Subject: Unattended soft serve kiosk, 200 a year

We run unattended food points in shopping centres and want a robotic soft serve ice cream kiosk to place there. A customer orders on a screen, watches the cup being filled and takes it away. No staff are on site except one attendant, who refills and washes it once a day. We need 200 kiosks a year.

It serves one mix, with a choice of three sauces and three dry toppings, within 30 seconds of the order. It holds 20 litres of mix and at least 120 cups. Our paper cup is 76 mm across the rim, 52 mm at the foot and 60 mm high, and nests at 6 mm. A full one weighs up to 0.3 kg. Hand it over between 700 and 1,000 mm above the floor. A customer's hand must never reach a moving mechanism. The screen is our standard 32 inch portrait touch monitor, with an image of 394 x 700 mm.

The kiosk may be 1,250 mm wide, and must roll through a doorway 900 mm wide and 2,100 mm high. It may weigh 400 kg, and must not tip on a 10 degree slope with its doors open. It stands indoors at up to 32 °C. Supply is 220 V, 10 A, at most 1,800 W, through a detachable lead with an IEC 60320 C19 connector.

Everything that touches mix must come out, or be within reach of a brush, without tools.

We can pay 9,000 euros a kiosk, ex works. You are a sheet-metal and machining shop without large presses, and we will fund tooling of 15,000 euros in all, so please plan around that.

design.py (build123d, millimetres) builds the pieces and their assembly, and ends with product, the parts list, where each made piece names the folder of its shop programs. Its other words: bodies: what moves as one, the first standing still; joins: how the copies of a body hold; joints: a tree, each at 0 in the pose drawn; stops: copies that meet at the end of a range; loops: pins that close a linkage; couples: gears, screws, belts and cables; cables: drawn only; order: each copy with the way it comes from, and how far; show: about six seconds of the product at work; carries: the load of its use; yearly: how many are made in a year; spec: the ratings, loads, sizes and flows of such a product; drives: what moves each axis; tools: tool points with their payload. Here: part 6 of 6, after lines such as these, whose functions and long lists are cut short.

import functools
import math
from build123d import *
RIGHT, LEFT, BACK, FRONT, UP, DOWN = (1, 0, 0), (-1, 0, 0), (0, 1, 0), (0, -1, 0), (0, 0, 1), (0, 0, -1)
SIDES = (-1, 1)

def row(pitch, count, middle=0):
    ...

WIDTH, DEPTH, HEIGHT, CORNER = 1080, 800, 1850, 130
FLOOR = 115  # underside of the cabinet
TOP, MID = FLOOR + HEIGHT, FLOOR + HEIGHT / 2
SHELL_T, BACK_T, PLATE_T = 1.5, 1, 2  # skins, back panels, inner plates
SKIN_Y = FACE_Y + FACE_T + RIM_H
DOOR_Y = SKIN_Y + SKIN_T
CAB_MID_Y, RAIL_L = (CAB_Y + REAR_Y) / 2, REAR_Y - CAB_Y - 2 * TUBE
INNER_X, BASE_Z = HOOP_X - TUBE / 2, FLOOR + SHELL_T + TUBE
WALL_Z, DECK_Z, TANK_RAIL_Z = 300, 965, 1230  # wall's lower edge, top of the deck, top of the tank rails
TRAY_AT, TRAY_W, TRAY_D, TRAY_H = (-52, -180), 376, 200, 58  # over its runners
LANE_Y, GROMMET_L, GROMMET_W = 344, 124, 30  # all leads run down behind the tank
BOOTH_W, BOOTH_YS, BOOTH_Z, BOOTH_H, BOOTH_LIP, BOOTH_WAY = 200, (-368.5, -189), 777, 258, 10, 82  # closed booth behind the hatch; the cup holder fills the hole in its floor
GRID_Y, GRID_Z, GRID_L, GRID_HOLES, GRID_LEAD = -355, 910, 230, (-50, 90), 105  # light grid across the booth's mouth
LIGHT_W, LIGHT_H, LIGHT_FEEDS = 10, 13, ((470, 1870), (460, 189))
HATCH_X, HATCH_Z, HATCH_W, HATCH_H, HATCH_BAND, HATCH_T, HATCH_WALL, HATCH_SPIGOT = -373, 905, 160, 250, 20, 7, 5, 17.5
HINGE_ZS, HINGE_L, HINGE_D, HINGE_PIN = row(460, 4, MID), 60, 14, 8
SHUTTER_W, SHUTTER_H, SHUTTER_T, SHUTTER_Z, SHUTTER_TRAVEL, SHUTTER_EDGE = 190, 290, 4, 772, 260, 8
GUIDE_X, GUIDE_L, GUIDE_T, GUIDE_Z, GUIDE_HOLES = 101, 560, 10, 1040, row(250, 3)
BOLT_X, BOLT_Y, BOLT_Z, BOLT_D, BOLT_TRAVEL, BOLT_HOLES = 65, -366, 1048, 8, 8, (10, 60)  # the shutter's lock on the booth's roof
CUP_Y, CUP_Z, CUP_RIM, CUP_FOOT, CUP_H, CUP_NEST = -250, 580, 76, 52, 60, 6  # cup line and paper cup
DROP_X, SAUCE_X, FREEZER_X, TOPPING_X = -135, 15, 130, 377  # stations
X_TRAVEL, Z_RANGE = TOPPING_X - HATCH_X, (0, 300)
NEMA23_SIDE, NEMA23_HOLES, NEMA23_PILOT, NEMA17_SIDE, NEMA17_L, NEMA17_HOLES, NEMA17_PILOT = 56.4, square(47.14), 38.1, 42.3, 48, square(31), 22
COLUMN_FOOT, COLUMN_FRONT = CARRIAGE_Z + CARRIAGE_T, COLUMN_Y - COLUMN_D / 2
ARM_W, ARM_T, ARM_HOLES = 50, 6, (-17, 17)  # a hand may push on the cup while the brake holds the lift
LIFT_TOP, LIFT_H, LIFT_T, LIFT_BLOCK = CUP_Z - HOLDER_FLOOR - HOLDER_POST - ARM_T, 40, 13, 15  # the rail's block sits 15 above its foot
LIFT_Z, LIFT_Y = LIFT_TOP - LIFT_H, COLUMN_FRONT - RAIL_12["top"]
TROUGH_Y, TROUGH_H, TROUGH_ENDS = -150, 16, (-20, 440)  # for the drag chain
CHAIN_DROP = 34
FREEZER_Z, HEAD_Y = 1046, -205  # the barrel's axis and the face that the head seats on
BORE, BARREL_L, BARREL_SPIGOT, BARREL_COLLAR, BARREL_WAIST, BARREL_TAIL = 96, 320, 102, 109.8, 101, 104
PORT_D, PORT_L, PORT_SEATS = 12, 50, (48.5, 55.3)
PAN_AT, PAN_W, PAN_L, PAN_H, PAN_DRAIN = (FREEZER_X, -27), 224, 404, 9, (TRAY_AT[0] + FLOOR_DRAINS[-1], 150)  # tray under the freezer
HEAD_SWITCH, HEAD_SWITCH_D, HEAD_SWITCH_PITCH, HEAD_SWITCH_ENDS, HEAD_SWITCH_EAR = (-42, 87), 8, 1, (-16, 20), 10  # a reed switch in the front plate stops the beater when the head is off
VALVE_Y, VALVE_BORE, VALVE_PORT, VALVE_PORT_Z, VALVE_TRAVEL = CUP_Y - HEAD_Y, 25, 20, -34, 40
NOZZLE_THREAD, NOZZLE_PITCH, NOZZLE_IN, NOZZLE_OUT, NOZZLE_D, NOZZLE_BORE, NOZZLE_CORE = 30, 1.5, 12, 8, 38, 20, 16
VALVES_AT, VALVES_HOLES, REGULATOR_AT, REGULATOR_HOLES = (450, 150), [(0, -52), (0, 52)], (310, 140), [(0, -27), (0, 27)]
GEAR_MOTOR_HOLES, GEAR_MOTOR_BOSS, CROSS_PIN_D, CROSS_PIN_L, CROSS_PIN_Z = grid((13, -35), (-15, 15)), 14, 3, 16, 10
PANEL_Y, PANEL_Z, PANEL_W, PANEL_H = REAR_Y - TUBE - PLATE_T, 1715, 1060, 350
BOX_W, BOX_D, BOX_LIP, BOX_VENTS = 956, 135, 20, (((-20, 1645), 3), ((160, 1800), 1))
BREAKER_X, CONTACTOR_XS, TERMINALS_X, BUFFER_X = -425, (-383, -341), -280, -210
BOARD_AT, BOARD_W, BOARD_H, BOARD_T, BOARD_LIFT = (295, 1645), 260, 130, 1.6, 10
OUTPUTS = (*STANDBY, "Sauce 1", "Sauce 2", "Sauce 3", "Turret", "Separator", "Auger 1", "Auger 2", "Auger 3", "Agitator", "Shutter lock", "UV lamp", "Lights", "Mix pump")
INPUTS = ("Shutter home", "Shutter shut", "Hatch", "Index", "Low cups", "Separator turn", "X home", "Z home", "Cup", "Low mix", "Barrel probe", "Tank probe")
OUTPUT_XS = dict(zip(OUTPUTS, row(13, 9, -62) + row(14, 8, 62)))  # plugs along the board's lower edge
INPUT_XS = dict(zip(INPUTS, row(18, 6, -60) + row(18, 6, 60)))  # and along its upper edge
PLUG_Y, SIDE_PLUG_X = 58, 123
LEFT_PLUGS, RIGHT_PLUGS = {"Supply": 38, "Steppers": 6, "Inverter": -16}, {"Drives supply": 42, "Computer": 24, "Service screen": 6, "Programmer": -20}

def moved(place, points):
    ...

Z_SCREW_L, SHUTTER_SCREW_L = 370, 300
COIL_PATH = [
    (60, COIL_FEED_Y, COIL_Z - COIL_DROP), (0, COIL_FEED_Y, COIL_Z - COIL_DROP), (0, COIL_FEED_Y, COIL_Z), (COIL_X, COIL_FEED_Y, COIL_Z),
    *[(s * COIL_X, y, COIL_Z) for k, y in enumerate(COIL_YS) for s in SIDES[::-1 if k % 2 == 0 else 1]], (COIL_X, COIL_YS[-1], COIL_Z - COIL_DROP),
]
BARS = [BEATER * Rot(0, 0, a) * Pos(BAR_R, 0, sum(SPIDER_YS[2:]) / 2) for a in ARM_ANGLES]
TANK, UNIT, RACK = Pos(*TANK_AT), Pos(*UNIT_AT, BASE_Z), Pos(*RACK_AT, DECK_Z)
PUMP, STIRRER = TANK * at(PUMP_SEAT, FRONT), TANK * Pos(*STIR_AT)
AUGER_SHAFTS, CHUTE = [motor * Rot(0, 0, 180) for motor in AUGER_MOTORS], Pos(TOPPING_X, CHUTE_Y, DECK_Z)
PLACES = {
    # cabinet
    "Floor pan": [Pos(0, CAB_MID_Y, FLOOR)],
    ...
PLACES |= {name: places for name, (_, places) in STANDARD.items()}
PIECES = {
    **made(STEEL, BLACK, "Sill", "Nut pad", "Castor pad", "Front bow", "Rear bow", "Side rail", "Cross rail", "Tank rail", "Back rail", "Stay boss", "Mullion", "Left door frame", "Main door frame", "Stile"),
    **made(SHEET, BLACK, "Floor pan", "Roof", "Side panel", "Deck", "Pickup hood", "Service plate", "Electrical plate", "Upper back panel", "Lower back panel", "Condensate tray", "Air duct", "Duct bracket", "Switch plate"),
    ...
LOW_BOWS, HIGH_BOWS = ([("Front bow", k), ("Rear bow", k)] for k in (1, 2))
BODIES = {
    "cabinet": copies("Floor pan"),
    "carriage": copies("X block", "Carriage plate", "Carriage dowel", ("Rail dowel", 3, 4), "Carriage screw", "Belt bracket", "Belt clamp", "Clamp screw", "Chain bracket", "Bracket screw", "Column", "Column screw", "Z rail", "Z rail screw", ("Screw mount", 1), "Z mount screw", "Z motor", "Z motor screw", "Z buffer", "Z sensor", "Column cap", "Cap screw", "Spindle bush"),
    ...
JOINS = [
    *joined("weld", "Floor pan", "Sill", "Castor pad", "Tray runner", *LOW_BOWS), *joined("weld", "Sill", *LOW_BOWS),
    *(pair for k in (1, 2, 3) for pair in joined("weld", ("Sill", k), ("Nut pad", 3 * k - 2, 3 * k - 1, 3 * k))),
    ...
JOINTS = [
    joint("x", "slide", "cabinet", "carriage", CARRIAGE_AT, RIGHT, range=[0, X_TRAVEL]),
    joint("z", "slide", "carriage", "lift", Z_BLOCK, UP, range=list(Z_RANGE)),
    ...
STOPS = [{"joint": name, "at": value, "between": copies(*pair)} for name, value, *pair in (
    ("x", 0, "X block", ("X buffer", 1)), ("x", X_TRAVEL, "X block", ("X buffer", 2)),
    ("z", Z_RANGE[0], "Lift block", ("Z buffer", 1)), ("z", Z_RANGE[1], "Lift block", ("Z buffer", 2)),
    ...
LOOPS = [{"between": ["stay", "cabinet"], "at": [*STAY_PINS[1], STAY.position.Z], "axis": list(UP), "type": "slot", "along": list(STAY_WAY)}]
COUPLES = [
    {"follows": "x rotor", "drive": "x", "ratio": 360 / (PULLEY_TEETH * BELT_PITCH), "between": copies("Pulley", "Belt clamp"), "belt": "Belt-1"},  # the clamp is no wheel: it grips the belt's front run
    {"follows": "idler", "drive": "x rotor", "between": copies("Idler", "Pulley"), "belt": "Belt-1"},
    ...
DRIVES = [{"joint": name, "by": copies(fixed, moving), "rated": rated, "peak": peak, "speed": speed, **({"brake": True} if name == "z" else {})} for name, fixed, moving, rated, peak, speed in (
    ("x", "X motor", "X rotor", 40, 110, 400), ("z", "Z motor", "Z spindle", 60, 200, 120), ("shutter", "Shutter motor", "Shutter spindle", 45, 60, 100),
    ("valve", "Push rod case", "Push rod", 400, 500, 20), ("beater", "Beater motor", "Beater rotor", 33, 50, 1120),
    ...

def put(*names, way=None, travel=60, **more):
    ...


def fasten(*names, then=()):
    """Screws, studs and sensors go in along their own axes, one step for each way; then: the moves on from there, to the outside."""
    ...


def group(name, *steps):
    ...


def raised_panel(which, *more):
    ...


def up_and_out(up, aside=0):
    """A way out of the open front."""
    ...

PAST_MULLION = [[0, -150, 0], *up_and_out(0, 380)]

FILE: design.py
ORDER = [step for part in (
    # the weldment
    put("Floor pan"), put("Castor pad", "Tray runner", way=DOWN), group("sills", put("Sill"), put("Nut pad", way=BACK, travel=RAIL_L)), put("@sills", way=UP, travel=200),
    put(*LOW_BOWS, way=UP, travel=200), put(("Side rail", 1, 3), way=LEFT), put(("Side rail", 2, 4), way=RIGHT),
    put("Cross rail", way=FRONT, travel=DEPTH), group("deck", put("Deck"), fasten("Clinch nut", "Small clinch nut")), put("@deck", way=UP, travel=100), put(*HIGH_BOWS, way=UP),
    put(("Side rail", 5), way=LEFT), put(("Side rail", 6), way=RIGHT), put(("Side rail", 7, 8), way=UP), put("Tank rail", way=BACK, travel=DEPTH), put("Back rail", "Inlet plate", way=BACK), put(("Stay boss", 2), way=FRONT),
    put("Mullion", way=FRONT), group("booth", put("Pickup hood"), put(("Booth side", 1), way=LEFT), put(("Booth side", 2), way=RIGHT)), put("@booth", way=FRONT, travel=200), put("Service plate", "Switch plate", way=FRONT),
    group("electrical plate", put("Electrical plate"), put("Board post", way=BACK), put(("Earth stud", 1), "Box end", way=FRONT, travel=BOX_D + 10)), put("@electrical plate", way=RIGHT, travel=WIDTH + 10),
    put(("Side panel", 1), way=LEFT), put(("Side panel", 2), way=RIGHT), put("Roof", way=UP, travel=200), put("Left hinge foot", "Main hinge foot", way=FRONT),
    put("Castor", "Castor wheel", way=DOWN), fasten("Castor bolt"), put("Condensate tray", way=FRONT, travel=350), put(("Grommet", 1, 2), path=[[0, 0, 10], [0, 100, 0]]), put(("Grommet", 3, 4), path=up_and_out(25, 10)),
    put(("Light grid", 1), path=up_and_out(0, 3)), put(("Light grid", 2), path=up_and_out(0, -3)), fasten("Grid screw"), put("Shutter lock", "Shutter bolt", way=FRONT, travel=100), fasten("Bolt case screw", then=up_and_out(0)),
    # cup handler and the walls behind it
    group("x axis", put("X beam"), put(("Rail dowel", 1, 2), way=UP), put("X rail", way=UP), fasten("X rail screw"), put("X block", way=LEFT, travel=80),
          group("x drive", put("Motor plate"), put("X motor", "X rotor", way=DOWN), fasten("X motor screw"), put(("Plate nut", 1, 2, 3, 4), "Pulley", way=UP), fasten("Pulley set screw", ("X buffer", 2))),
          put("@x drive", way=RIGHT, travel=100),
          group("x idler", put("Idler plate"), put("Idler", "Idler sleeve", way=UP), fasten("Idler screw", ("X buffer", 1), "X sensor"), put(("Plate nut", 5), way=DOWN)),
          put("@x idler", way=LEFT, travel=100), fasten("End plate screw"), put("Belt", in_place="wound")),
    put("@x axis", path=[[0, 0, 5], [0, 240, 0], [0, 0, 200], [0, 400, 0]]), fasten("Beam bolt", then=up_and_out(0)),
    put("Chain trough", path=up_and_out(30)), fasten("Trough screw"),
    put("Hatch wall", path=[[0, 0, -4], [0, -3, 0], *up_and_out(0, 400)]), put("Slotted wall", path=up_and_out(-4)), fasten("Wall screw", then=up_and_out(0)),
    group("z axis", put("Column"), put(("Rail dowel", 3, 4), way=FRONT), put("Z rail", way=FRONT), fasten("Z rail screw"), put("Z block", way=UP, travel=120),
          put(("Screw mount", 1), way=RIGHT), fasten("Z mount screw"), put("Z motor", "Z spindle", way=DOWN, travel=Z_SCREW_L + 10), fasten("Z motor screw", ("Z buffer", 1), "Z sensor"),
          group("lift", put("Lift block"), put("Z nut", way=DOWN), fasten("Z nut screw")), put("@lift", way=UP, travel=130), fasten("Lift screw"),
          group("cap", put("Column cap"), put("Spindle bush", way=UP), fasten(("Z buffer", 2))), put("@cap", way=UP), fasten("Cap screw"),
          group("arm", put("Cup holder"), put("Cup sensor", way=DOWN), put("Holder post", way=DOWN), put("Arm", way=DOWN), fasten("Holder screw")), put("@arm", way=FRONT, travel=100), fasten("Arm screw"),
          group("carriage", put("Carriage plate"), put("Carriage dowel", "Belt bracket", "Chain bracket", way=UP), fasten("Bracket screw")), put("@carriage", way=DOWN), fasten("Column screw")),
    put("@z axis", path=[[0, 0, 3.5], [400, 0, 0], [0, -25, 0], *up_and_out(30)]), fasten("Carriage screw", then=up_and_out(10, 100)), put("Belt clamp", path=[[0, 0, 22], [0, 500, 0]]), fasten("Clamp screw"),
    # tank, freezer and refrigeration
    group("duct", put("Air duct"), put("Duct bracket", way=RIGHT)), put("@duct", path=[[80, 0, 0], [0, 450, 0]]),
    put("Condenser", "Compressor", "Drier", "Accumulator", "Duct seal", way=BACK, travel=450), fasten("Condenser bolt", then=[[0, 0, 450], [0, 450, 0]]), fasten("Duct screw"),
    put("Pressure regulator", "Refrigerant valves", path=up_and_out(25)), fasten("Deck unit screw", then=up_and_out(130)),
    group("freezer tray", put("Freezer tray"), put(("Port tube", 4), way=DOWN)), put("@freezer tray", path=up_and_out(75)),
    group("freezer", put("Barrel"), put("Evaporator jacket", way=BACK, travel=BARREL_L), put("Front plate", way=FRONT), put("Rear plate", way=BACK),
          put(("Port tube", 1, 2, 3), way=UP), fasten("Stud"), put("Freezer case", way=UP, travel=200), put("Probe", way=RIGHT), put("Barrel foam", in_place="poured"),
          put("Gearbox", "Worm wheel", "Beater motor", "Beater rotor", way=BACK), fasten("Gearbox bolt")),
    put("@freezer", path=up_and_out(23)), fasten("Case screw"), put("Feed union", path=up_and_out(110)), put("Feed sleeve", path=up_and_out(110)),
    group("agitator", put("Agitator plate"), put(("Gear motor", 6), ("Gear motor shaft", 6), way=DOWN), fasten("Agitator motor screw"), put("Agitator shaft", way=UP), put(("Cross pin", 4), way=LEFT)),
    group("tank", put("Tank"), put(("Tank end", 1), way=LEFT), put(("Tank end", 2), way=RIGHT), put("Feed tube", "Agitator post", way=DOWN), put("Stand tube", way=UP, travel=250), put("Stand bush", way=UP),
          put("Tank jacket", way=UP, travel=250), put("Pump boss", way=FRONT), put("Tank coil", way=DOWN, travel=100), put("Level switch", "Mix probe", way=UP, travel=250), put(("Thin nut", 4, 5), way=DOWN), put("Tank foam", in_place="poured"),
          put("@agitator", way=DOWN, travel=220), fasten("Agitator screw"), put("Pump drive", way=FRONT), fasten("Pump screw")),
    put("@tank", path=up_and_out(75)), fasten("Tank screw"),
    put("Head switch", way=FRONT, travel=200), put("Push rod fork", way=FRONT, travel=200), fasten("Fork screw"), put("Push rod", "Push rod case", way=FRONT, travel=200), fasten("Pivot screw"), put("Pivot nut", way=RIGHT, travel=15),
    # electrics
    put("DIN rail", "Power supply", "Inverter", "Stepper driver", path=PAST_MULLION), put("Computer", way=FRONT, travel=DEPTH),
    fasten("DIN rail screw", "Drive screw", then=PAST_MULLION), fasten("Supply screw", "Computer screw"),
    put("Breaker", "Contactor", "Terminals", "Buffer module", path=PAST_MULLION), put("Controller board", way=FRONT, travel=DEPTH), fasten("Board screw"),
    *(group(f"cover {k}", put(("Box cover", k)), put(("Cover flap", k), way=FRONT)) for k in (1, 2)), put("@cover 1", path=PAST_MULLION), put("@cover 2", way=FRONT, travel=DEPTH), fasten(("Cover screw", *range(1, 7)), then=PAST_MULLION), fasten(("Cover screw", *range(7, 13)), then=up_and_out(0)),
    put("Service screen", "Service glass", "Stop button", "Door switch", way=FRONT), fasten("Screen screw", then=[[0, 50, 0], *up_and_out(0, 380)]), put(("Panel nut", 3, 4, 5), path=[[0, 60, 0], *up_and_out(0, 380)]),
    # cup dropper
    put(("Gear motor", 1), ("Gear motor shaft", 1), path=up_and_out(40, 70)), fasten("Separator motor screw", then=up_and_out(-20, 100)), put("Pinion", path=up_and_out(-20, 100)), fasten("Turn sensor", "Magazine post"),
    group("separator", put("Separator housing"), put("Spiral pin", way=UP), put("Spiral", way=UP), put("Timing pin", way=UP), put("Ring gear", way=UP)), put("@separator", path=up_and_out(-60, 40)), fasten("Housing screw"),
    group("magazine", put("Magazine floor"), put(("Gear motor", 2), ("Gear motor shaft", 2), way=DOWN), fasten("Turret motor screw", "Index sensor", "Magazine sensor"), put("Thrust washer", way=UP)),
    put("@magazine", path=up_and_out(200, 70)), fasten("Steady post", then=up_and_out(200, 70)),
    group("turret", put("Turret hub"), put(("Turret disc", 1), way=UP), fasten("Disc screw"), put(("Flag nut", 1, 2, 3, 4), way=UP), fasten("Index flag"), put(("Flag nut", 5, 6, 7, 8), way=DOWN), put("Cup tube", way=UP), put(("Turret disc", 2), way=UP)), put("@turret", path=up_and_out(200, 70)), fasten("Hub set screw"),
    # toppings and sauces
    put("Sauce nozzle", path=up_and_out(60)), put(("Thin nut", 1, 2, 3), way=DOWN, travel=30), put("UV lamp", "Chamber light", way=DOWN), fasten("Lamp screw"),
    group("topping unit", put("Topping shelf"), put("Topping motor plate", way=BACK), put("Hopper guide", "Hopper stop", way=UP),
          put(("Gear motor", 3, 4, 5), ("Gear motor shaft", 3, 4, 5), way=BACK), fasten("Auger motor screw"), put(("Cross pin", 1, 2, 3), path=[[15, 0, 0], [0, 0, 80]])),
    put("@topping unit", path=up_and_out(45)), fasten("Shelf screw", then=up_and_out(220)),
    group("sauce unit", put("Sauce rack"), put("Sauce pump", "Sauce rotor", way=FRONT, travel=80), fasten("Sauce pump screw")),
    put("@sauce unit", path=up_and_out(105)), fasten("Rack screw", then=up_and_out(100)), put("Sauce bottle", path=up_and_out(105)),
    # what is taken out for washing
    group("beater", put("Beater shaft"), put(("Spider", 3), way=FRONT, travel=100), put(("Spider", 4), way=BACK, travel=130), put("Blade bar", way=BACK, travel=250),
          put(("Spider", 1, 2), way=FRONT, travel=100), put("Pusher helix", way=FRONT, travel=100), *(put(("Blade", k), way=tuple(bar.x_axis.direction), travel=20) for k, bar in enumerate(BARS, 1)), put("Shaft seal", way=BACK, travel=120)),
    put("@beater", way=FRONT, travel=450),
    group("piston", put("Piston"), put("Piston ring", way=DOWN, travel=80)),
    group("head", put("Head"), put("Head magnet", "Head ring", way=BACK), put("@piston", way=UP, travel=160), put("Nozzle", way=DOWN)),
    put("@head", path=[[0, -58, 0], *up_and_out(30)]), put("Hand nut", path=[[0, -30, 0], *up_and_out(30)]), put("Pull pin", way=RIGHT, travel=45),
    group("chute", put(("Chute", 1)), put("Chute side", way=BACK), put(("Chute", 2), way=BACK)), put("@chute", path=up_and_out(70)),
    *(group(f"hopper {k}", put(("Hopper", k)), put(("Auger", k), way=FRONT, travel=250), put(("Auger ring", k), way=BACK)) for k in (1, 2, 3)),
    *(put(f"@hopper {k}", turn={"at": list((shaft * Pos(0, 0, CROSS_PIN_Z)).position), "axis": list(RIGHT), "angle": -1.1}, path=[[0, -13, 0.25], *up_and_out(30)]) for k, shaft in enumerate(AUGER_SHAFTS, 1)), put("Hopper lid", way=UP),
    put("Paddle", path=up_and_out(200)), put("Mix pump", path=up_and_out(220)), put("Thumb screw", path=[[0, 42, 0], *up_and_out(80)]),
    group("tank lid", put("Tank lid"), put("Knob", "Lid foam", way=UP), fasten("Knob screw")), put("@tank lid", path=up_and_out(15)),
    put("Drip pan", path=up_and_out(5)), put("Hatch pan", path=up_and_out(5)), put("Air filter", way=LEFT), put("Last cups", way=UP, travel=450), put("Cup stack", path=up_and_out(330, 100)), put("Cup", path=up_and_out(35)), put("Door gasket", way=FRONT),
    # doors and back
    raised_panel("Right", put("Bezel", "Window trim", way=FRONT), put("Screen gasket", ("Window gasket", 1), way=BACK), put("Window", way=BACK), put(("Window gasket", 2), way=BACK)),
    raised_panel("Top"), raised_panel("Bottom"), raised_panel("Left", put("Lock spacer", way=BACK), put("Hatch rim", way=FRONT)),
    group("main door", put("Main door frame"), put("Stile", way=BACK), put("Main skin", way=FRONT), put("Main hinge eye", ("Earth stud", 3), ("Stay boss", 1), way=BACK), put("Snap bush", way=BACK),
          put("@right panel", way=FRONT), put("@top panel", way=FRONT), put("@bottom panel", way=FRONT), fasten("Main panel screw"), put("Top light", "Bottom light", way=FRONT),
          put("Monitor", "Touch glass", way=BACK), fasten("Monitor screw")),
    put(("Stay washer", 1), way=DOWN), put("Door stay", path=up_and_out(-10)), put(("Stay washer", 2), way=DOWN), put("Wave washer", way=DOWN), put(("Stay screw", 2), path=up_and_out(-25)),
    put("@main door", path=up_and_out(22)), put(("Stay screw", 1), path=[[0, 0, -23], [0, 70, 0], [-80, 0, 0], [0, 0, 15], [0, DEPTH, 0]]),
    group("shutter", put("Shutter"), put("Soft edge", way=DOWN), put("Shutter yoke", way=BACK), fasten("Yoke screw"), put("Shutter nut", way=DOWN), fasten("Shutter nut screw")),
    group("left door", put("Left door frame"), put("Left skin", way=FRONT), put("Left hinge eye", "Shutter sill", ("Earth stud", 2), way=BACK), put("@left panel", way=FRONT, travel=80), fasten("Left panel screw"),
          put("Lock", "Lock plug", way=FRONT, travel=80), put(("Panel nut", 1, 2), way=BACK, travel=80),
          put("Lock cam", way=BACK), put("Cam washer", way=BACK), fasten("Cam screw"), put("Shutter guide", way=BACK), fasten("Guide screw"), put("@shutter", way=UP, travel=GUIDE_L),
          put(("Screw mount", 2), way=BACK), fasten("Shutter mount screw"), put("Shutter motor", "Shutter spindle", way=UP, travel=SHUTTER_SCREW_L + 10), fasten("Shutter motor screw", "Shutter buffer", "Shutter sensor")),
    put("@left door", path=up_and_out(0, -16), aside={"Shutter bolt-1": [0, BOLT_TRAVEL, 0]}), put("Left hinge pin", way=UP, travel=HINGE_L + 2),
    put("Mains inlet", way=BACK), fasten("Inlet screw"),
    *(group(f"{which.lower()} back", put(f"{which} back panel"), put(("Earth stud", k), way=FRONT)) + put(f"@{which.lower()} back", way=BACK) for k, which in ((4, "Upper"), (5, "Lower"))),
    fasten("Back screw"),
) for step in part]




def X(value):
    return 0, value


def Y(value):
    return 1, value


def Z(value):
    return 2, value


def run(start, *moves, body="cabinet"):
    """A stretch that is tied to one body: from a point, by moves along X, Y or Z or to further points."""
    points = [tuple(start)]
    for move in moves:
        points.append(tuple(move) if len(move) == 3 else tuple(move[1] if k == move[0] else v for k, v in enumerate(points[-1])))
    return body, [Vector(p) for p in points]


def cable(d, finish, *runs):
    """Corners are rounded to five diameters, or as far as their legs allow; between two runs the cable hangs free."""
    through = []
    for body, points in runs:
        legs = [b - a for a, b in zip(points, points[1:])]
        room = [leg.length / max((k > 0) + (k < len(legs) - 1), 1) for k, leg in enumerate(legs)]
        stations = [(points[0], legs[0])]
        for k, (corner, come, go) in enumerate(zip(points[1:], legs, legs[1:])):
            reach = min(5 * d * max(math.tan(math.radians(come.get_angle(go)) / 2), 0.5), room[k], room[k + 1])
            stations += [(corner - come.normalized() * reach, come), (corner + go.normalized() * reach, go)]
        for point, way in stations + [(points[-1], legs[-1])]:
            if not through or math.dist(through[-1][1], tuple(point)) > 0.5:
                through.append([body, [round(v, 2) for v in point], [round(v, 4) for v in way.normalized()]])
    return {"d": d, "finish": finish, "through": through}


def point(name, x=0, y=0, z=0, number=1):
    """A point of a piece, where its copy stands."""
    return moved(PLACES[name][number - 1], [(x, y, z)])[0]


def plug(name):
    x, y = (OUTPUT_XS[name], -PLUG_Y) if name in OUTPUTS else (INPUT_XS[name], PLUG_Y) if name in INPUTS else (-SIDE_PLUG_X, LEFT_PLUGS[name]) if name in LEFT_PLUGS else (SIDE_PLUG_X, RIGHT_PLUGS[name])
    return point("Controller board", x, y, BOARD_T)


def out_of_box(start, y, x, z=1572):
    """From a unit in the electrical box forward to the lane y, and down to the grommet at x."""
    return start, Y(y), (x, y, z), Y(LANE_Y)


def loom(name, x):
    names, level = (OUTPUTS, 1560) if name in OUTPUTS else (INPUTS, 1566)
    return out_of_box(plug(name), 314 - 4 * names.index(name), x, level)


def to(target, *axes):
    """Moves along those axes, one after the other, to a point."""
    return [axis(target[axis(0)[0]]) for axis in axes]


def from_driver(number, x):
    return driver(number, -1), Z(1562), Y(285), X(x), Y(LANE_Y)


def handler_cable(d, finish, start, lane, *on_carriage, then=()):
    """Down the left rear corner, round the beam's end, through the drag chain and up the column."""
    y = TROUGH_Y + lane
    return cable(d, finish, run(*start, Z(CHAIN_Z[0]), Y(-20), X(-492), Y(y), X(CHAIN_X)), run((HATCH_X + 19, y, CHAIN_Z[1]), X(HATCH_X - 42), *on_carriage, body="carriage"), *then)


def door_cable(d, finish, start, body, z, *on_door):
    """Forward along a side wall, and in a hanging loop across the hinge line."""
    x = -492 if body == "left door" else 492
    return cable(d, finish, run(*start, Z(z + 60), X(x), Y(-215), Z(z)), run((x, DOOR_Y + 16, z), Z(z + 60), *on_door, body=body))


def sensor_lead(name):
    return point(name, z=15)


def motor_plug(number):
    return point("Gear motor", -98, 0, -16.5, number)


def driver(number, end, z=40):
    return point("Stepper driver", 0, end * 49, z, number)


def terminal(number, end=1):
    return point("Terminals", row(6, 12)[number - 1], end * 29, 16)


def jumper(d, a, z, b):
    """A lead in the electrical box: out of one unit, along at the height z, into another."""
    return cable(d, POWER, run(a, Z(z), (b[0], b[1], z), Z(b[2])))


MAINS, EARTH, POWER, SIGNAL, HOSE, COPPER = "black rubber", "green plastic", "dark grey plastic", "grey plastic", "white rubber", "copper"
CHAIN_X, CHAIN_Z = 0, (BASE_Z + 10, COLUMN_FOOT - CHAIN_DROP)
BREAKER_IN, BREAKER_OUT = (point("Breaker", 0, end * 42, 17) for end in SIDES)
CONTACTOR_OUT, CONTACTOR_IN, GUARD_OUT, GUARD_IN = ([point("Contactor", x, end * 42, 16, k) for x in (-11, 0, 11)] for k in (1, 2) for end in SIDES)
SUPPLY_IN, SUPPLY_OUT = (point("Power supply", -99, end * 28.5, 19) for end in SIDES)
INVERTER_OUT, INVERTER_IN = (point("Inverter", 0, end * 70, 70) for end in SIDES)
MOTOR_BOX, LOCK_LEAD, GRID_LEADS = point("Beater motor", 92, -49, -90), point("Shutter lock", z=-70), [point("Light grid", GRID_LEAD, 0, -SHELL_T, k) for k in (1, 2)]
STOP_LEAD, SWITCH_LEAD, MAIN_SWITCH_LEAD = point("Stop button", z=-40), point("Door switch", z=-40), point("Door switch", z=-40, number=2)
HEAD_SWITCH_LEAD = point("Head switch", z=HEAD_SWITCH_ENDS[0])
LUGS = [point("Earth stud", z=10, number=k) for k in range(1, 6)]
FROM_EARTH = out_of_box(LUGS[0], 300, LUGS[0][0])
PORTS, (COIL_IN, COIL_OUT) = [point("Port tube", z=PORT_L, number=k) for k in (1, 2)], moved(TANK, (COIL_PATH[0], COIL_PATH[-1]))
VALVE_OUTLETS, SUCTION = [point("Refrigerant valves", -30, y, 16) for y in (-22, 22)], [point("Accumulator", 12, y, 215) for y in (-12, 12)]
COMPRESSOR_DRIVE, LIGHT_LEADS = point("Condenser", 172, -125, 180), [(x, SKIN_Y, z) for x, z in LIGHT_FEEDS]
Z_SOCKET, SHUTTER_SOCKET = (point(name, 0, -NEMA17_SIDE / 2 - 5, -42.5) for name in ("Z motor", "Shutter motor"))
X_SOCKET = point("X motor", 0, NEMA23_SIDE / 2 + 6, -48)

# Supply rails
#   220 V 10 A: inlet, breaker, the 12.5 A fuse in the live terminal; from there the 24 V supply (1.8 A), the condensing unit (3.5 A) and, through contactor 1, the inverter (4.5 A).
#   24 V 14.6 A: supply, terminals, buffer module. Through the 5 A fuse, always live: board logic, computer, monitor, service screen and the board's standby outputs (5 A at most).
#     Through the 10 A fuse and contactor 1: the shutter's driver and the board's other outputs; from there through contactor 2: the X and Z drivers (7 A at most, as the stations work in turn).
#   Earth: third core of each 220 V cable; green leads from the earth terminal to the box's stud, and on to the studs of both doors and the upper back panel; one from the inlet to the lower back panel's.
# Stop and guard
#   Contactor 1: its coil hangs on the output Stop loop, in line with the stop button, both door switches, the head switch and the buffer module's mains-failure contact. The board sees its rail fall,
#     shuts the draw valve (2 s, 72 J of the buffer's 1000), goes on cooling, and pulls the contactor in again only after a reset on the service screen; then it homes the axes.
#   Contactor 2: its coil runs through the shutter lock's contacts, which close only when the bolt stands in the shut shutter. Its spare pole is the input Shutter shut.
#     The light grid stops and reverses the closing shutter.
# Drives
#   X motor 2.8 A, Z motor 2 A: stepper drivers 1 and 2 (4.2 A), four cores of 0.5 mm2; step and direction from the plug Steppers.
#   Z brake 0.17 A: two more cores in the Z motor's cable, from driver 2's supply terminals, with a suppressor diode; it grips whenever contactor 2 is open.
#   Shutter motor: driver 3, set to 0.5 A, so that the shutter stalls on a hand at 60 N.
#   Beater motor 3.3 A: inverter, four cores of 1 mm2. It, the compressor's inverter and that unit's hot gas valve are set over RS-485 from the plug Inverter.
#   Gear motors 1.2 A, mix pump 2.5 A, sauce pumps, refrigerant valves and shutter lock 0.4 A, lamps: one low-side switch and one resettable fuse of the board each, two cores of 0.5 mm2. The turret's is pulsed, to 10 rpm.
#   Push rod 1.5 A: the board's bridge, which limits its current, two cores. No other axis has a brake, and none an encoder; the condenser's fan is wired inside its unit.
CABLES = [
    cable(8, MAINS, run(point("Mains inlet", 0, -11.5, -36), Z(830), (-378, LANE_Y, 900), Z(1490), X(-190), Z(1590), Y(270), Z(1732), *to(BREAKER_IN, X, Y, Z))),
    jumper(5, BREAKER_OUT, 1876, terminal(1)), jumper(5, terminal(2), 1866, CONTACTOR_IN[0]), jumper(4, terminal(7), 1860, CONTACTOR_IN[1]),
    cable(5, POWER, run(terminal(3, -1), Z(1738), Y(300), *to(SUPPLY_IN, X, Z, Y))),
    cable(5, POWER, run(SUPPLY_OUT, Y(300), Z(1868), (*terminal(8)[:2], 1868), Z(terminal(8)[2]))),
    jumper(4, terminal(12), 1872, point("Buffer module", 0, 45, 20)),
    jumper(5, CONTACTOR_OUT[0], 1736, INVERTER_IN), jumper(3, CONTACTOR_OUT[1], 1712, driver(3, 1, 60)),
    cable(4, POWER, run(CONTACTOR_OUT[1], Z(1738), Y(275), Z(1866), *to(GUARD_IN[1], X, Y, Z))),
    *(jumper(3, GUARD_OUT[1], 1726 - 4 * k, driver(k, 1, 60)) for k in (1, 2)),
    cable(4, POWER, run(CONTACTOR_OUT[1], Z(1728), Y(280), *to(plug("Drives supply"), X, Z, Y))),
    cable(4, POWER, run(terminal(9, -1), Z(1734), Y(290), *to(plug("Supply"), X, Z, Y))),
    jumper(4, terminal(10), 1880, point("Computer", -60, 60, 16)),
    # stop loop and guard
    cable(3, SIGNAL, run(*loom("Stop loop", -196), *to(STOP_LEAD, Z, X, Y))),
    cable(3, SIGNAL, run(STOP_LEAD, Y(-265), *to(SWITCH_LEAD, X, Y))),
    cable(3, SIGNAL, run(SWITCH_LEAD, Y(-255), *to(MAIN_SWITCH_LEAD, Z, X, Y))),
    cable(3, SIGNAL, run(MAIN_SWITCH_LEAD, Y(100), Z(1150), X(HEAD_SWITCH_LEAD[0] - 24), Y(-150), *to(HEAD_SWITCH_LEAD, Z, X, Y))),
    cable(3, SIGNAL, run(HEAD_SWITCH_LEAD, Y(-165), Z(1156), Y(108), X(MAIN_SWITCH_LEAD[0]), Z(1510), Y(LANE_Y), Z(1576), Y(245), Z(1742), *to(CONTACTOR_OUT[2], X, Y, Z))),
    cable(3, SIGNAL, run(CONTACTOR_IN[2], Z(1878), X(BUFFER_X - 15), Z(point("Buffer module", y=45)[2]))),
    *(cable(3, SIGNAL, run(*start, Z(z), X(-496), Y(-240), *to(LOCK_LEAD, Z, X, Y))) for start, z in ((loom("Shutter lock", -176), 1334), ((GUARD_OUT[2], Z(1744), Y(250), X(-168), Z(1576), Y(LANE_Y)), 1330))),
    cable(3, SIGNAL, run(GUARD_OUT[0], Z(1736), Y(300), *to(plug("Shutter shut"), X, Z, Y))),
    cable(3, SIGNAL, run(*loom("Hatch", -172), Z(1340), X(-502), Y(-290), *to(GRID_LEADS[0], Z, Y, X))),
    cable(3, SIGNAL, run(GRID_LEADS[1], X(-256), Z(1075), Y(-290), X(-502), Z(1040))),
    # earth: terminal to the box's stud, and from there to both doors and the upper back; inlet to the lower back
    cable(3.5, EARTH, run(terminal(6), Z(1862), Y(325), *to(LUGS[0], X, Z, Y))),
    door_cable(3.5, EARTH, FROM_EARTH, "left door", 1440, Z(1540), (LUGS[1][0], -345, 1540), *to(LUGS[1], Z, Y)),
    door_cable(3.5, EARTH, FROM_EARTH, "main door", 1450, Y(-342), *to(LUGS[2], X, Z, Y)),
    cable(3.5, EARTH, run(*FROM_EARTH, *to(LUGS[3], Z, X, Y))),
    cable(3.5, EARTH, run(point("Mains inlet", 0, 11.5, -36), Z(740), X(-425), Z(670), *to(LUGS[4], X, Z, Y))),
    cable(7, MAINS, run(INVERTER_OUT, Z(1553), X(-120), Y(LANE_Y), Z(DECK_Z + 20), (*MOTOR_BOX[:2], DECK_Z + 20), Z(MOTOR_BOX[2]))),
    cable(7, MAINS, run(terminal(4, -1), Z(1740), Y(270), X(-150), Z(1580), Y(LANE_Y), Z(1480), X(-362), Z(880), *to(COMPRESSOR_DRIVE, X, Y, Z))),
    # controller to the units
    *(cable(3, SIGNAL, run(plug("Steppers"), Y(272 - 4 * k), Z(1716), *to(driver(k, 1, 20), X, Y, Z))) for k in (1, 2, 3)),
    cable(3, SIGNAL, run(plug("Inverter"), Y(262), X(point("Inverter", 42.5)[0]))),
    cable(3, SIGNAL, run(*out_of_box(plug("Inverter"), 270, -160), Z(1470), X(-350), Z(600), X(COMPRESSOR_DRIVE[0] + 20), *to(COMPRESSOR_DRIVE, Y, Z))),
    cable(4, SIGNAL, run(plug("Computer"), Y(310), Z(1720), X(380), Y(340), Z(point("Computer", y=-60)[2]))),
    cable(4, SIGNAL, run(*out_of_box(plug("Service screen"), 300, -186), Z(1515), *to(point("Service screen"), X), Y(0), *to(point("Service screen"), Z, Y))),
    door_cable(8, MAINS, (point("Computer", 90, 0, PANEL_Y - LANE_Y), X(444)), "main door", 1430, X(420), (350, -341, 1490), X(point("Monitor", 130)[0])),
    # stepper motors and the handler's sensors
    cable(5, POWER, run(*from_driver(1, 424), Z(1300), X(472), Z(X_SOCKET[2]), Y(100), (X_SOCKET[0], 40, X_SOCKET[2]), Y(X_SOCKET[1]))),
    handler_cable(6, POWER, (*from_driver(2, -131), Z(1460), X(-414), Z(300), (-414, LANE_Y + 20, 240)), -4.5, Z(325), Y(-200), *to(Z_SOCKET, X, Z, Y)),
    handler_cable(3, SIGNAL, (*loom("Z home", -126), Z(1452), X(-422)), 0, Z(345), Y(-185), X(sensor_lead("Z sensor")[0] - 20), (*sensor_lead("Z sensor")[:2], 345), Z(sensor_lead("Z sensor")[2])),
    handler_cable(3, SIGNAL, (*loom("Cup", -114), Z(1448), X(-428)), 4, Z(620), Y(-180), Z(590), then=[run((HATCH_X - 42, CUP_Y, LIFT_Z), Z(LIFT_TOP + ARM_T + 2), *to(sensor_lead("Cup sensor"), X, Z), body="lift")]),
    cable(16, "black plastic", run((CHAIN_X - 20, TROUGH_Y, CHAIN_Z[0]), X(CHAIN_X)), run((HATCH_X + 19, TROUGH_Y, CHAIN_Z[1]), X(HATCH_X - 19), body="carriage")),  # drag chain
    cable(3, SIGNAL, run(*loom("X home", -110), Z(1444), X(-434), Z(CHAIN_Z[0]), Y(4), Z(sensor_lead("X sensor")[2]), X(-478), *to(sensor_lead("X sensor"), Y, X))),
    door_cable(5, POWER, from_driver(3, -144), "left door", 1370, (-440, SHUTTER_SOCKET[1], 1430), *to(SHUTTER_SOCKET, Z, X)),
    door_cable(3, SIGNAL, loom("Shutter home", -106), "left door", 1350, X(-425), (*sensor_lead("Shutter sensor")[:2], 1365), Z(sensor_lead("Shutter sensor")[2])),
    # cup dropper, sauces and toppings
    cable(4, POWER, run(*loom("Turret", -197), Z(motor_plug(2)[2]), Y(-10), *to(motor_plug(2), X, Y))),
    cable(4, POWER, run(*loom("Separator", -192), Z(motor_plug(1)[2]), Y(-108), *to(motor_plug(1), X, Y))),
    cable(3, SIGNAL, run(*loom("Index", -188), Z(DECK_Z + 6), Y(-30), X(-15), *to(sensor_lead("Index sensor"), Y, X, Z))),
    cable(3, SIGNAL, run(*loom("Low cups", -184), Z(DECK_Z + 6), Y(-300), Z(sensor_lead("Magazine sensor")[2]), Y(-345), *to(sensor_lead("Magazine sensor"), X, Y))),
    cable(3, SIGNAL, run(*loom("Separator turn", -180), Z(997), Y(-20), *to(sensor_lead("Turn sensor"), X, Y, Z))),
    *(cable(4, POWER, run(*loom(f"Sauce {k}", -170 + 5 * k), *to(point("Sauce pump", z=-62, number=k), Z, X, Y))) for k in (1, 2, 3)),
    *(cable(4, POWER, run(*loom(f"Auger {k}", 425 + 5 * k), Z(1266 - 6 * k), X(490), Y(motor_plug(k + 2)[1]), Z(1220 - 5 * k), *to(motor_plug(k + 2), X, Z))) for k in (1, 2, 3)),
    # tank and freezer
    cable(4, POWER, run(*loom("Mix pump", 444), Z(PUMP.position.Z), Y(-160), *to(point("Pump drive", z=100), X, Y))),
    cable(4, POWER, run(*loom("Agitator", -100), Z(1180), X(motor_plug(6)[0]), Y(268), *to(motor_plug(6), Z, Y))),
    *(cable(4, POWER, run(*loom(name, VALVES_AT[0] + x), Z(1150), *to(point("Refrigerant valves", x, y, 78), Y, Z))) for name, x, y in (("Barrel valve", -4, -22), ("Tank valve", 4, 22))),
    cable(4, POWER, run(*loom("Push rod", 436), Z(1380), *to(point("Push rod case", 0, -34, 180), Y, X, Z))),
    cable(3, SIGNAL, run(*loom("Barrel probe", 350), Z(FREEZER_Z), X(250), *to(point("Probe", z=35), Y, X))),
    *(cable(3, SIGNAL, run(*loom(name, x), Z(z), *to(point(piece, z=-28), X, Y, Z))) for name, piece, x, z in (("Tank probe", "Mix probe", 356, 1190), ("Low mix", "Level switch", 362, 1194))),
    # lights
    *(cable(5, POWER, run(*loom(name, x - 40), Z(1290), X(x), Z(z), Y(270), X(520), Y(lead[1] + 32), X(485), Y(lead[1]), X(450), *to(lead, Z, X))) for name, x, z, lead in (("UV lamp", 484, 905, point("UV lamp", 130, 0, 7)), ("Lights", 492, 899, point("Chamber light", 130, 0, 7)))),
    door_cable(5, POWER, loom("Lights", 456), "main door", 1400, Z(1820), (LIGHT_LEADS[0][0] - 30, -355, 1820), *to(LIGHT_LEADS[0], Z, X, Y)),
    door_cable(5, POWER, loom("Lights", 456), "main door", 1300, X(LIGHT_LEADS[1][0]), *to(LIGHT_LEADS[1], Z, Y)),
    # silicone hoses for the freezer tray's drain and the sauces: they go over their tails and have ear clamps, but are drawn butted
    cable(12, HOSE, run(point("Port tube", number=4), Z(BASE_Z - 7), Y(TRAY_AT[1] + 20), (PAN_DRAIN[0], TRAY_AT[1] - 3, FLOOR - 1))),
    *(cable(6, HOSE, run(point("Sauce bottle", 0, -30, 6, k), Z(1206), (*point("Sauce pump", -17, -34, 12, k)[:2], 1206), Z(point("Sauce pump", -17, -34, 12, k)[2]))) for k in (1, 2, 3)),
    *(cable(6, HOSE, run(point("Sauce pump", 17, -34, 12, k), Z(1166 + 8 * k), *to(point("Sauce nozzle", z=30, number=k), X, Y, Z))) for k in (1, 2, 3)),
    # refrigerant: hot gas for defrosting and pasteurising, liquid line, the two feeds, the suction lines; they are brazed copper tube, the cold ones in foam sleeves
    cable(6.4, COPPER, run(point("Compressor", 20, -20, 275), Z(600), X(404), Y(LANE_Y), Z(1020), Y(300), X(505), Y(128), Z(DECK_Z + 16), X(point("Refrigerant valves", 26)[0]))),
    cable(6.4, COPPER, run(point("Drier", z=120), Z(520), X(420), Y(LANE_Y), Z(1050), Y(305), X(520), Y(172), Z(DECK_Z + 16), X(point("Refrigerant valves", 26)[0]))),
    cable(6.4, COPPER, run(VALVE_OUTLETS[0], X(385), Z(1100), Y(35), X(245), Z(1186), *to(PORTS[0], Y, X, Z))),
    cable(6.4, COPPER, run(VALVE_OUTLETS[1], X(375), *to(COIL_IN, Z, Y, X))),
    cable(8, COPPER, run(PORTS[1], Z(1184), X(225), Z(1120), Y(215), X(440), Y(LANE_Y), Z(560), *to(SUCTION[0], X, Y, Z))),
    cable(8, COPPER, run(COIL_OUT, Z(1135), (*REGULATOR_AT, 1135), Z(point("Pressure regulator", z=105)[2]))),
    cable(8, COPPER, run(point("Pressure regulator", 25, 0, 60), X(362), Y(265), X(456), Y(LANE_Y), Z(500), *to(SUCTION[1], X, Y, Z))),
    cable(8, COPPER, run(point("Accumulator", -14, 0, 215), Z(470), (*point("Compressor", 20, 20)[:2], 470), Z(point("Compressor", z=275)[2]))),
]

product = {
    "name": "Robotic soft serve kiosk",
    "yearly": 200,
    "pieces": PIECES,
    "bodies": BODIES,
    "joins": JOINS,
    "joints": JOINTS,
    "stops": STOPS,
    "loops": LOOPS,
    "couples": COUPLES,
    "drives": DRIVES,
    "tools": [{"on": "Cup holder-1", "at": [HATCH_X, CUP_Y, CUP_Z], "payload_kg": 0.3}],
    "cables": CABLES,
    "order": ORDER,
    "show": [
        {"move": {"x": DROP_X - HATCH_X, "turret": 90, "agitator": 180}, "seconds": 0.5},
        {"move": {"z": 225, "separator": -360, "agitator": 360}, "seconds": 0.6},
        {"move": {"x": FREEZER_X - HATCH_X, "agitator": 540}, "seconds": 0.4},
        {"move": {"z": Z_RANGE[1], "valve": VALVE_TRAVEL, "beater": 360}, "seconds": 0.4},
        {"move": {"z": 250, "beater": 1260}, "seconds": 0.8, "steady": True},
        {"move": {"z": 210, "valve": 0, "beater": 1620}, "seconds": 0.4},
        {"move": {"x": X_TRAVEL}, "seconds": 0.4},
        {"move": {"auger 2": 360}, "seconds": 0.3},
        {"move": {"x": SAUCE_X - HATCH_X}, "seconds": 0.4},
        {"move": {"sauce rotor 1": 720}, "seconds": 0.3},
        {"move": {"z": 40}, "seconds": 0.4},
        {"move": {"x": 0}, "seconds": 0.5},
        {"move": {"z": BOOTH_Z + 8 - CUP_Z}, "seconds": 0.4},
        {"move": {"shutter bolt": BOLT_TRAVEL}, "seconds": 0.1},
        {"move": {"shutter": SHUTTER_TRAVEL}, "seconds": 0.6},
    ],
    "carries": [{"on": ["Tank-1"], "newtons": 220}, {"on": ["Cup holder-1"], "newtons": 3}],  # 20 L of mix; a serving
    "spec": {
        "size": [WIDTH, DEPTH, TOP], "grams": 320000, "volts": 220, "watts": 1800,
        "flows": [
            {"of": "milk", "bar": 2, "in": point("Port tube", z=PORT_L - 3, number=3), "out": point("Nozzle", z=6 - NOZZLE_OUT), "open": {"valve": VALVE_TRAVEL}, "shut": {"valve": 0}, "bore": 8},
            {"of": "refrigerant", "bar": 19, "in": point("Port tube", z=PORT_L - 3), "out": point("Port tube", z=PORT_L - 3, number=2), "bore": 4},
        ],
        "loads": [{"joint": "beater", "newton_metres": 33}, {"in": "Evaporator jacket-1", "bar": 19}],
    },
}
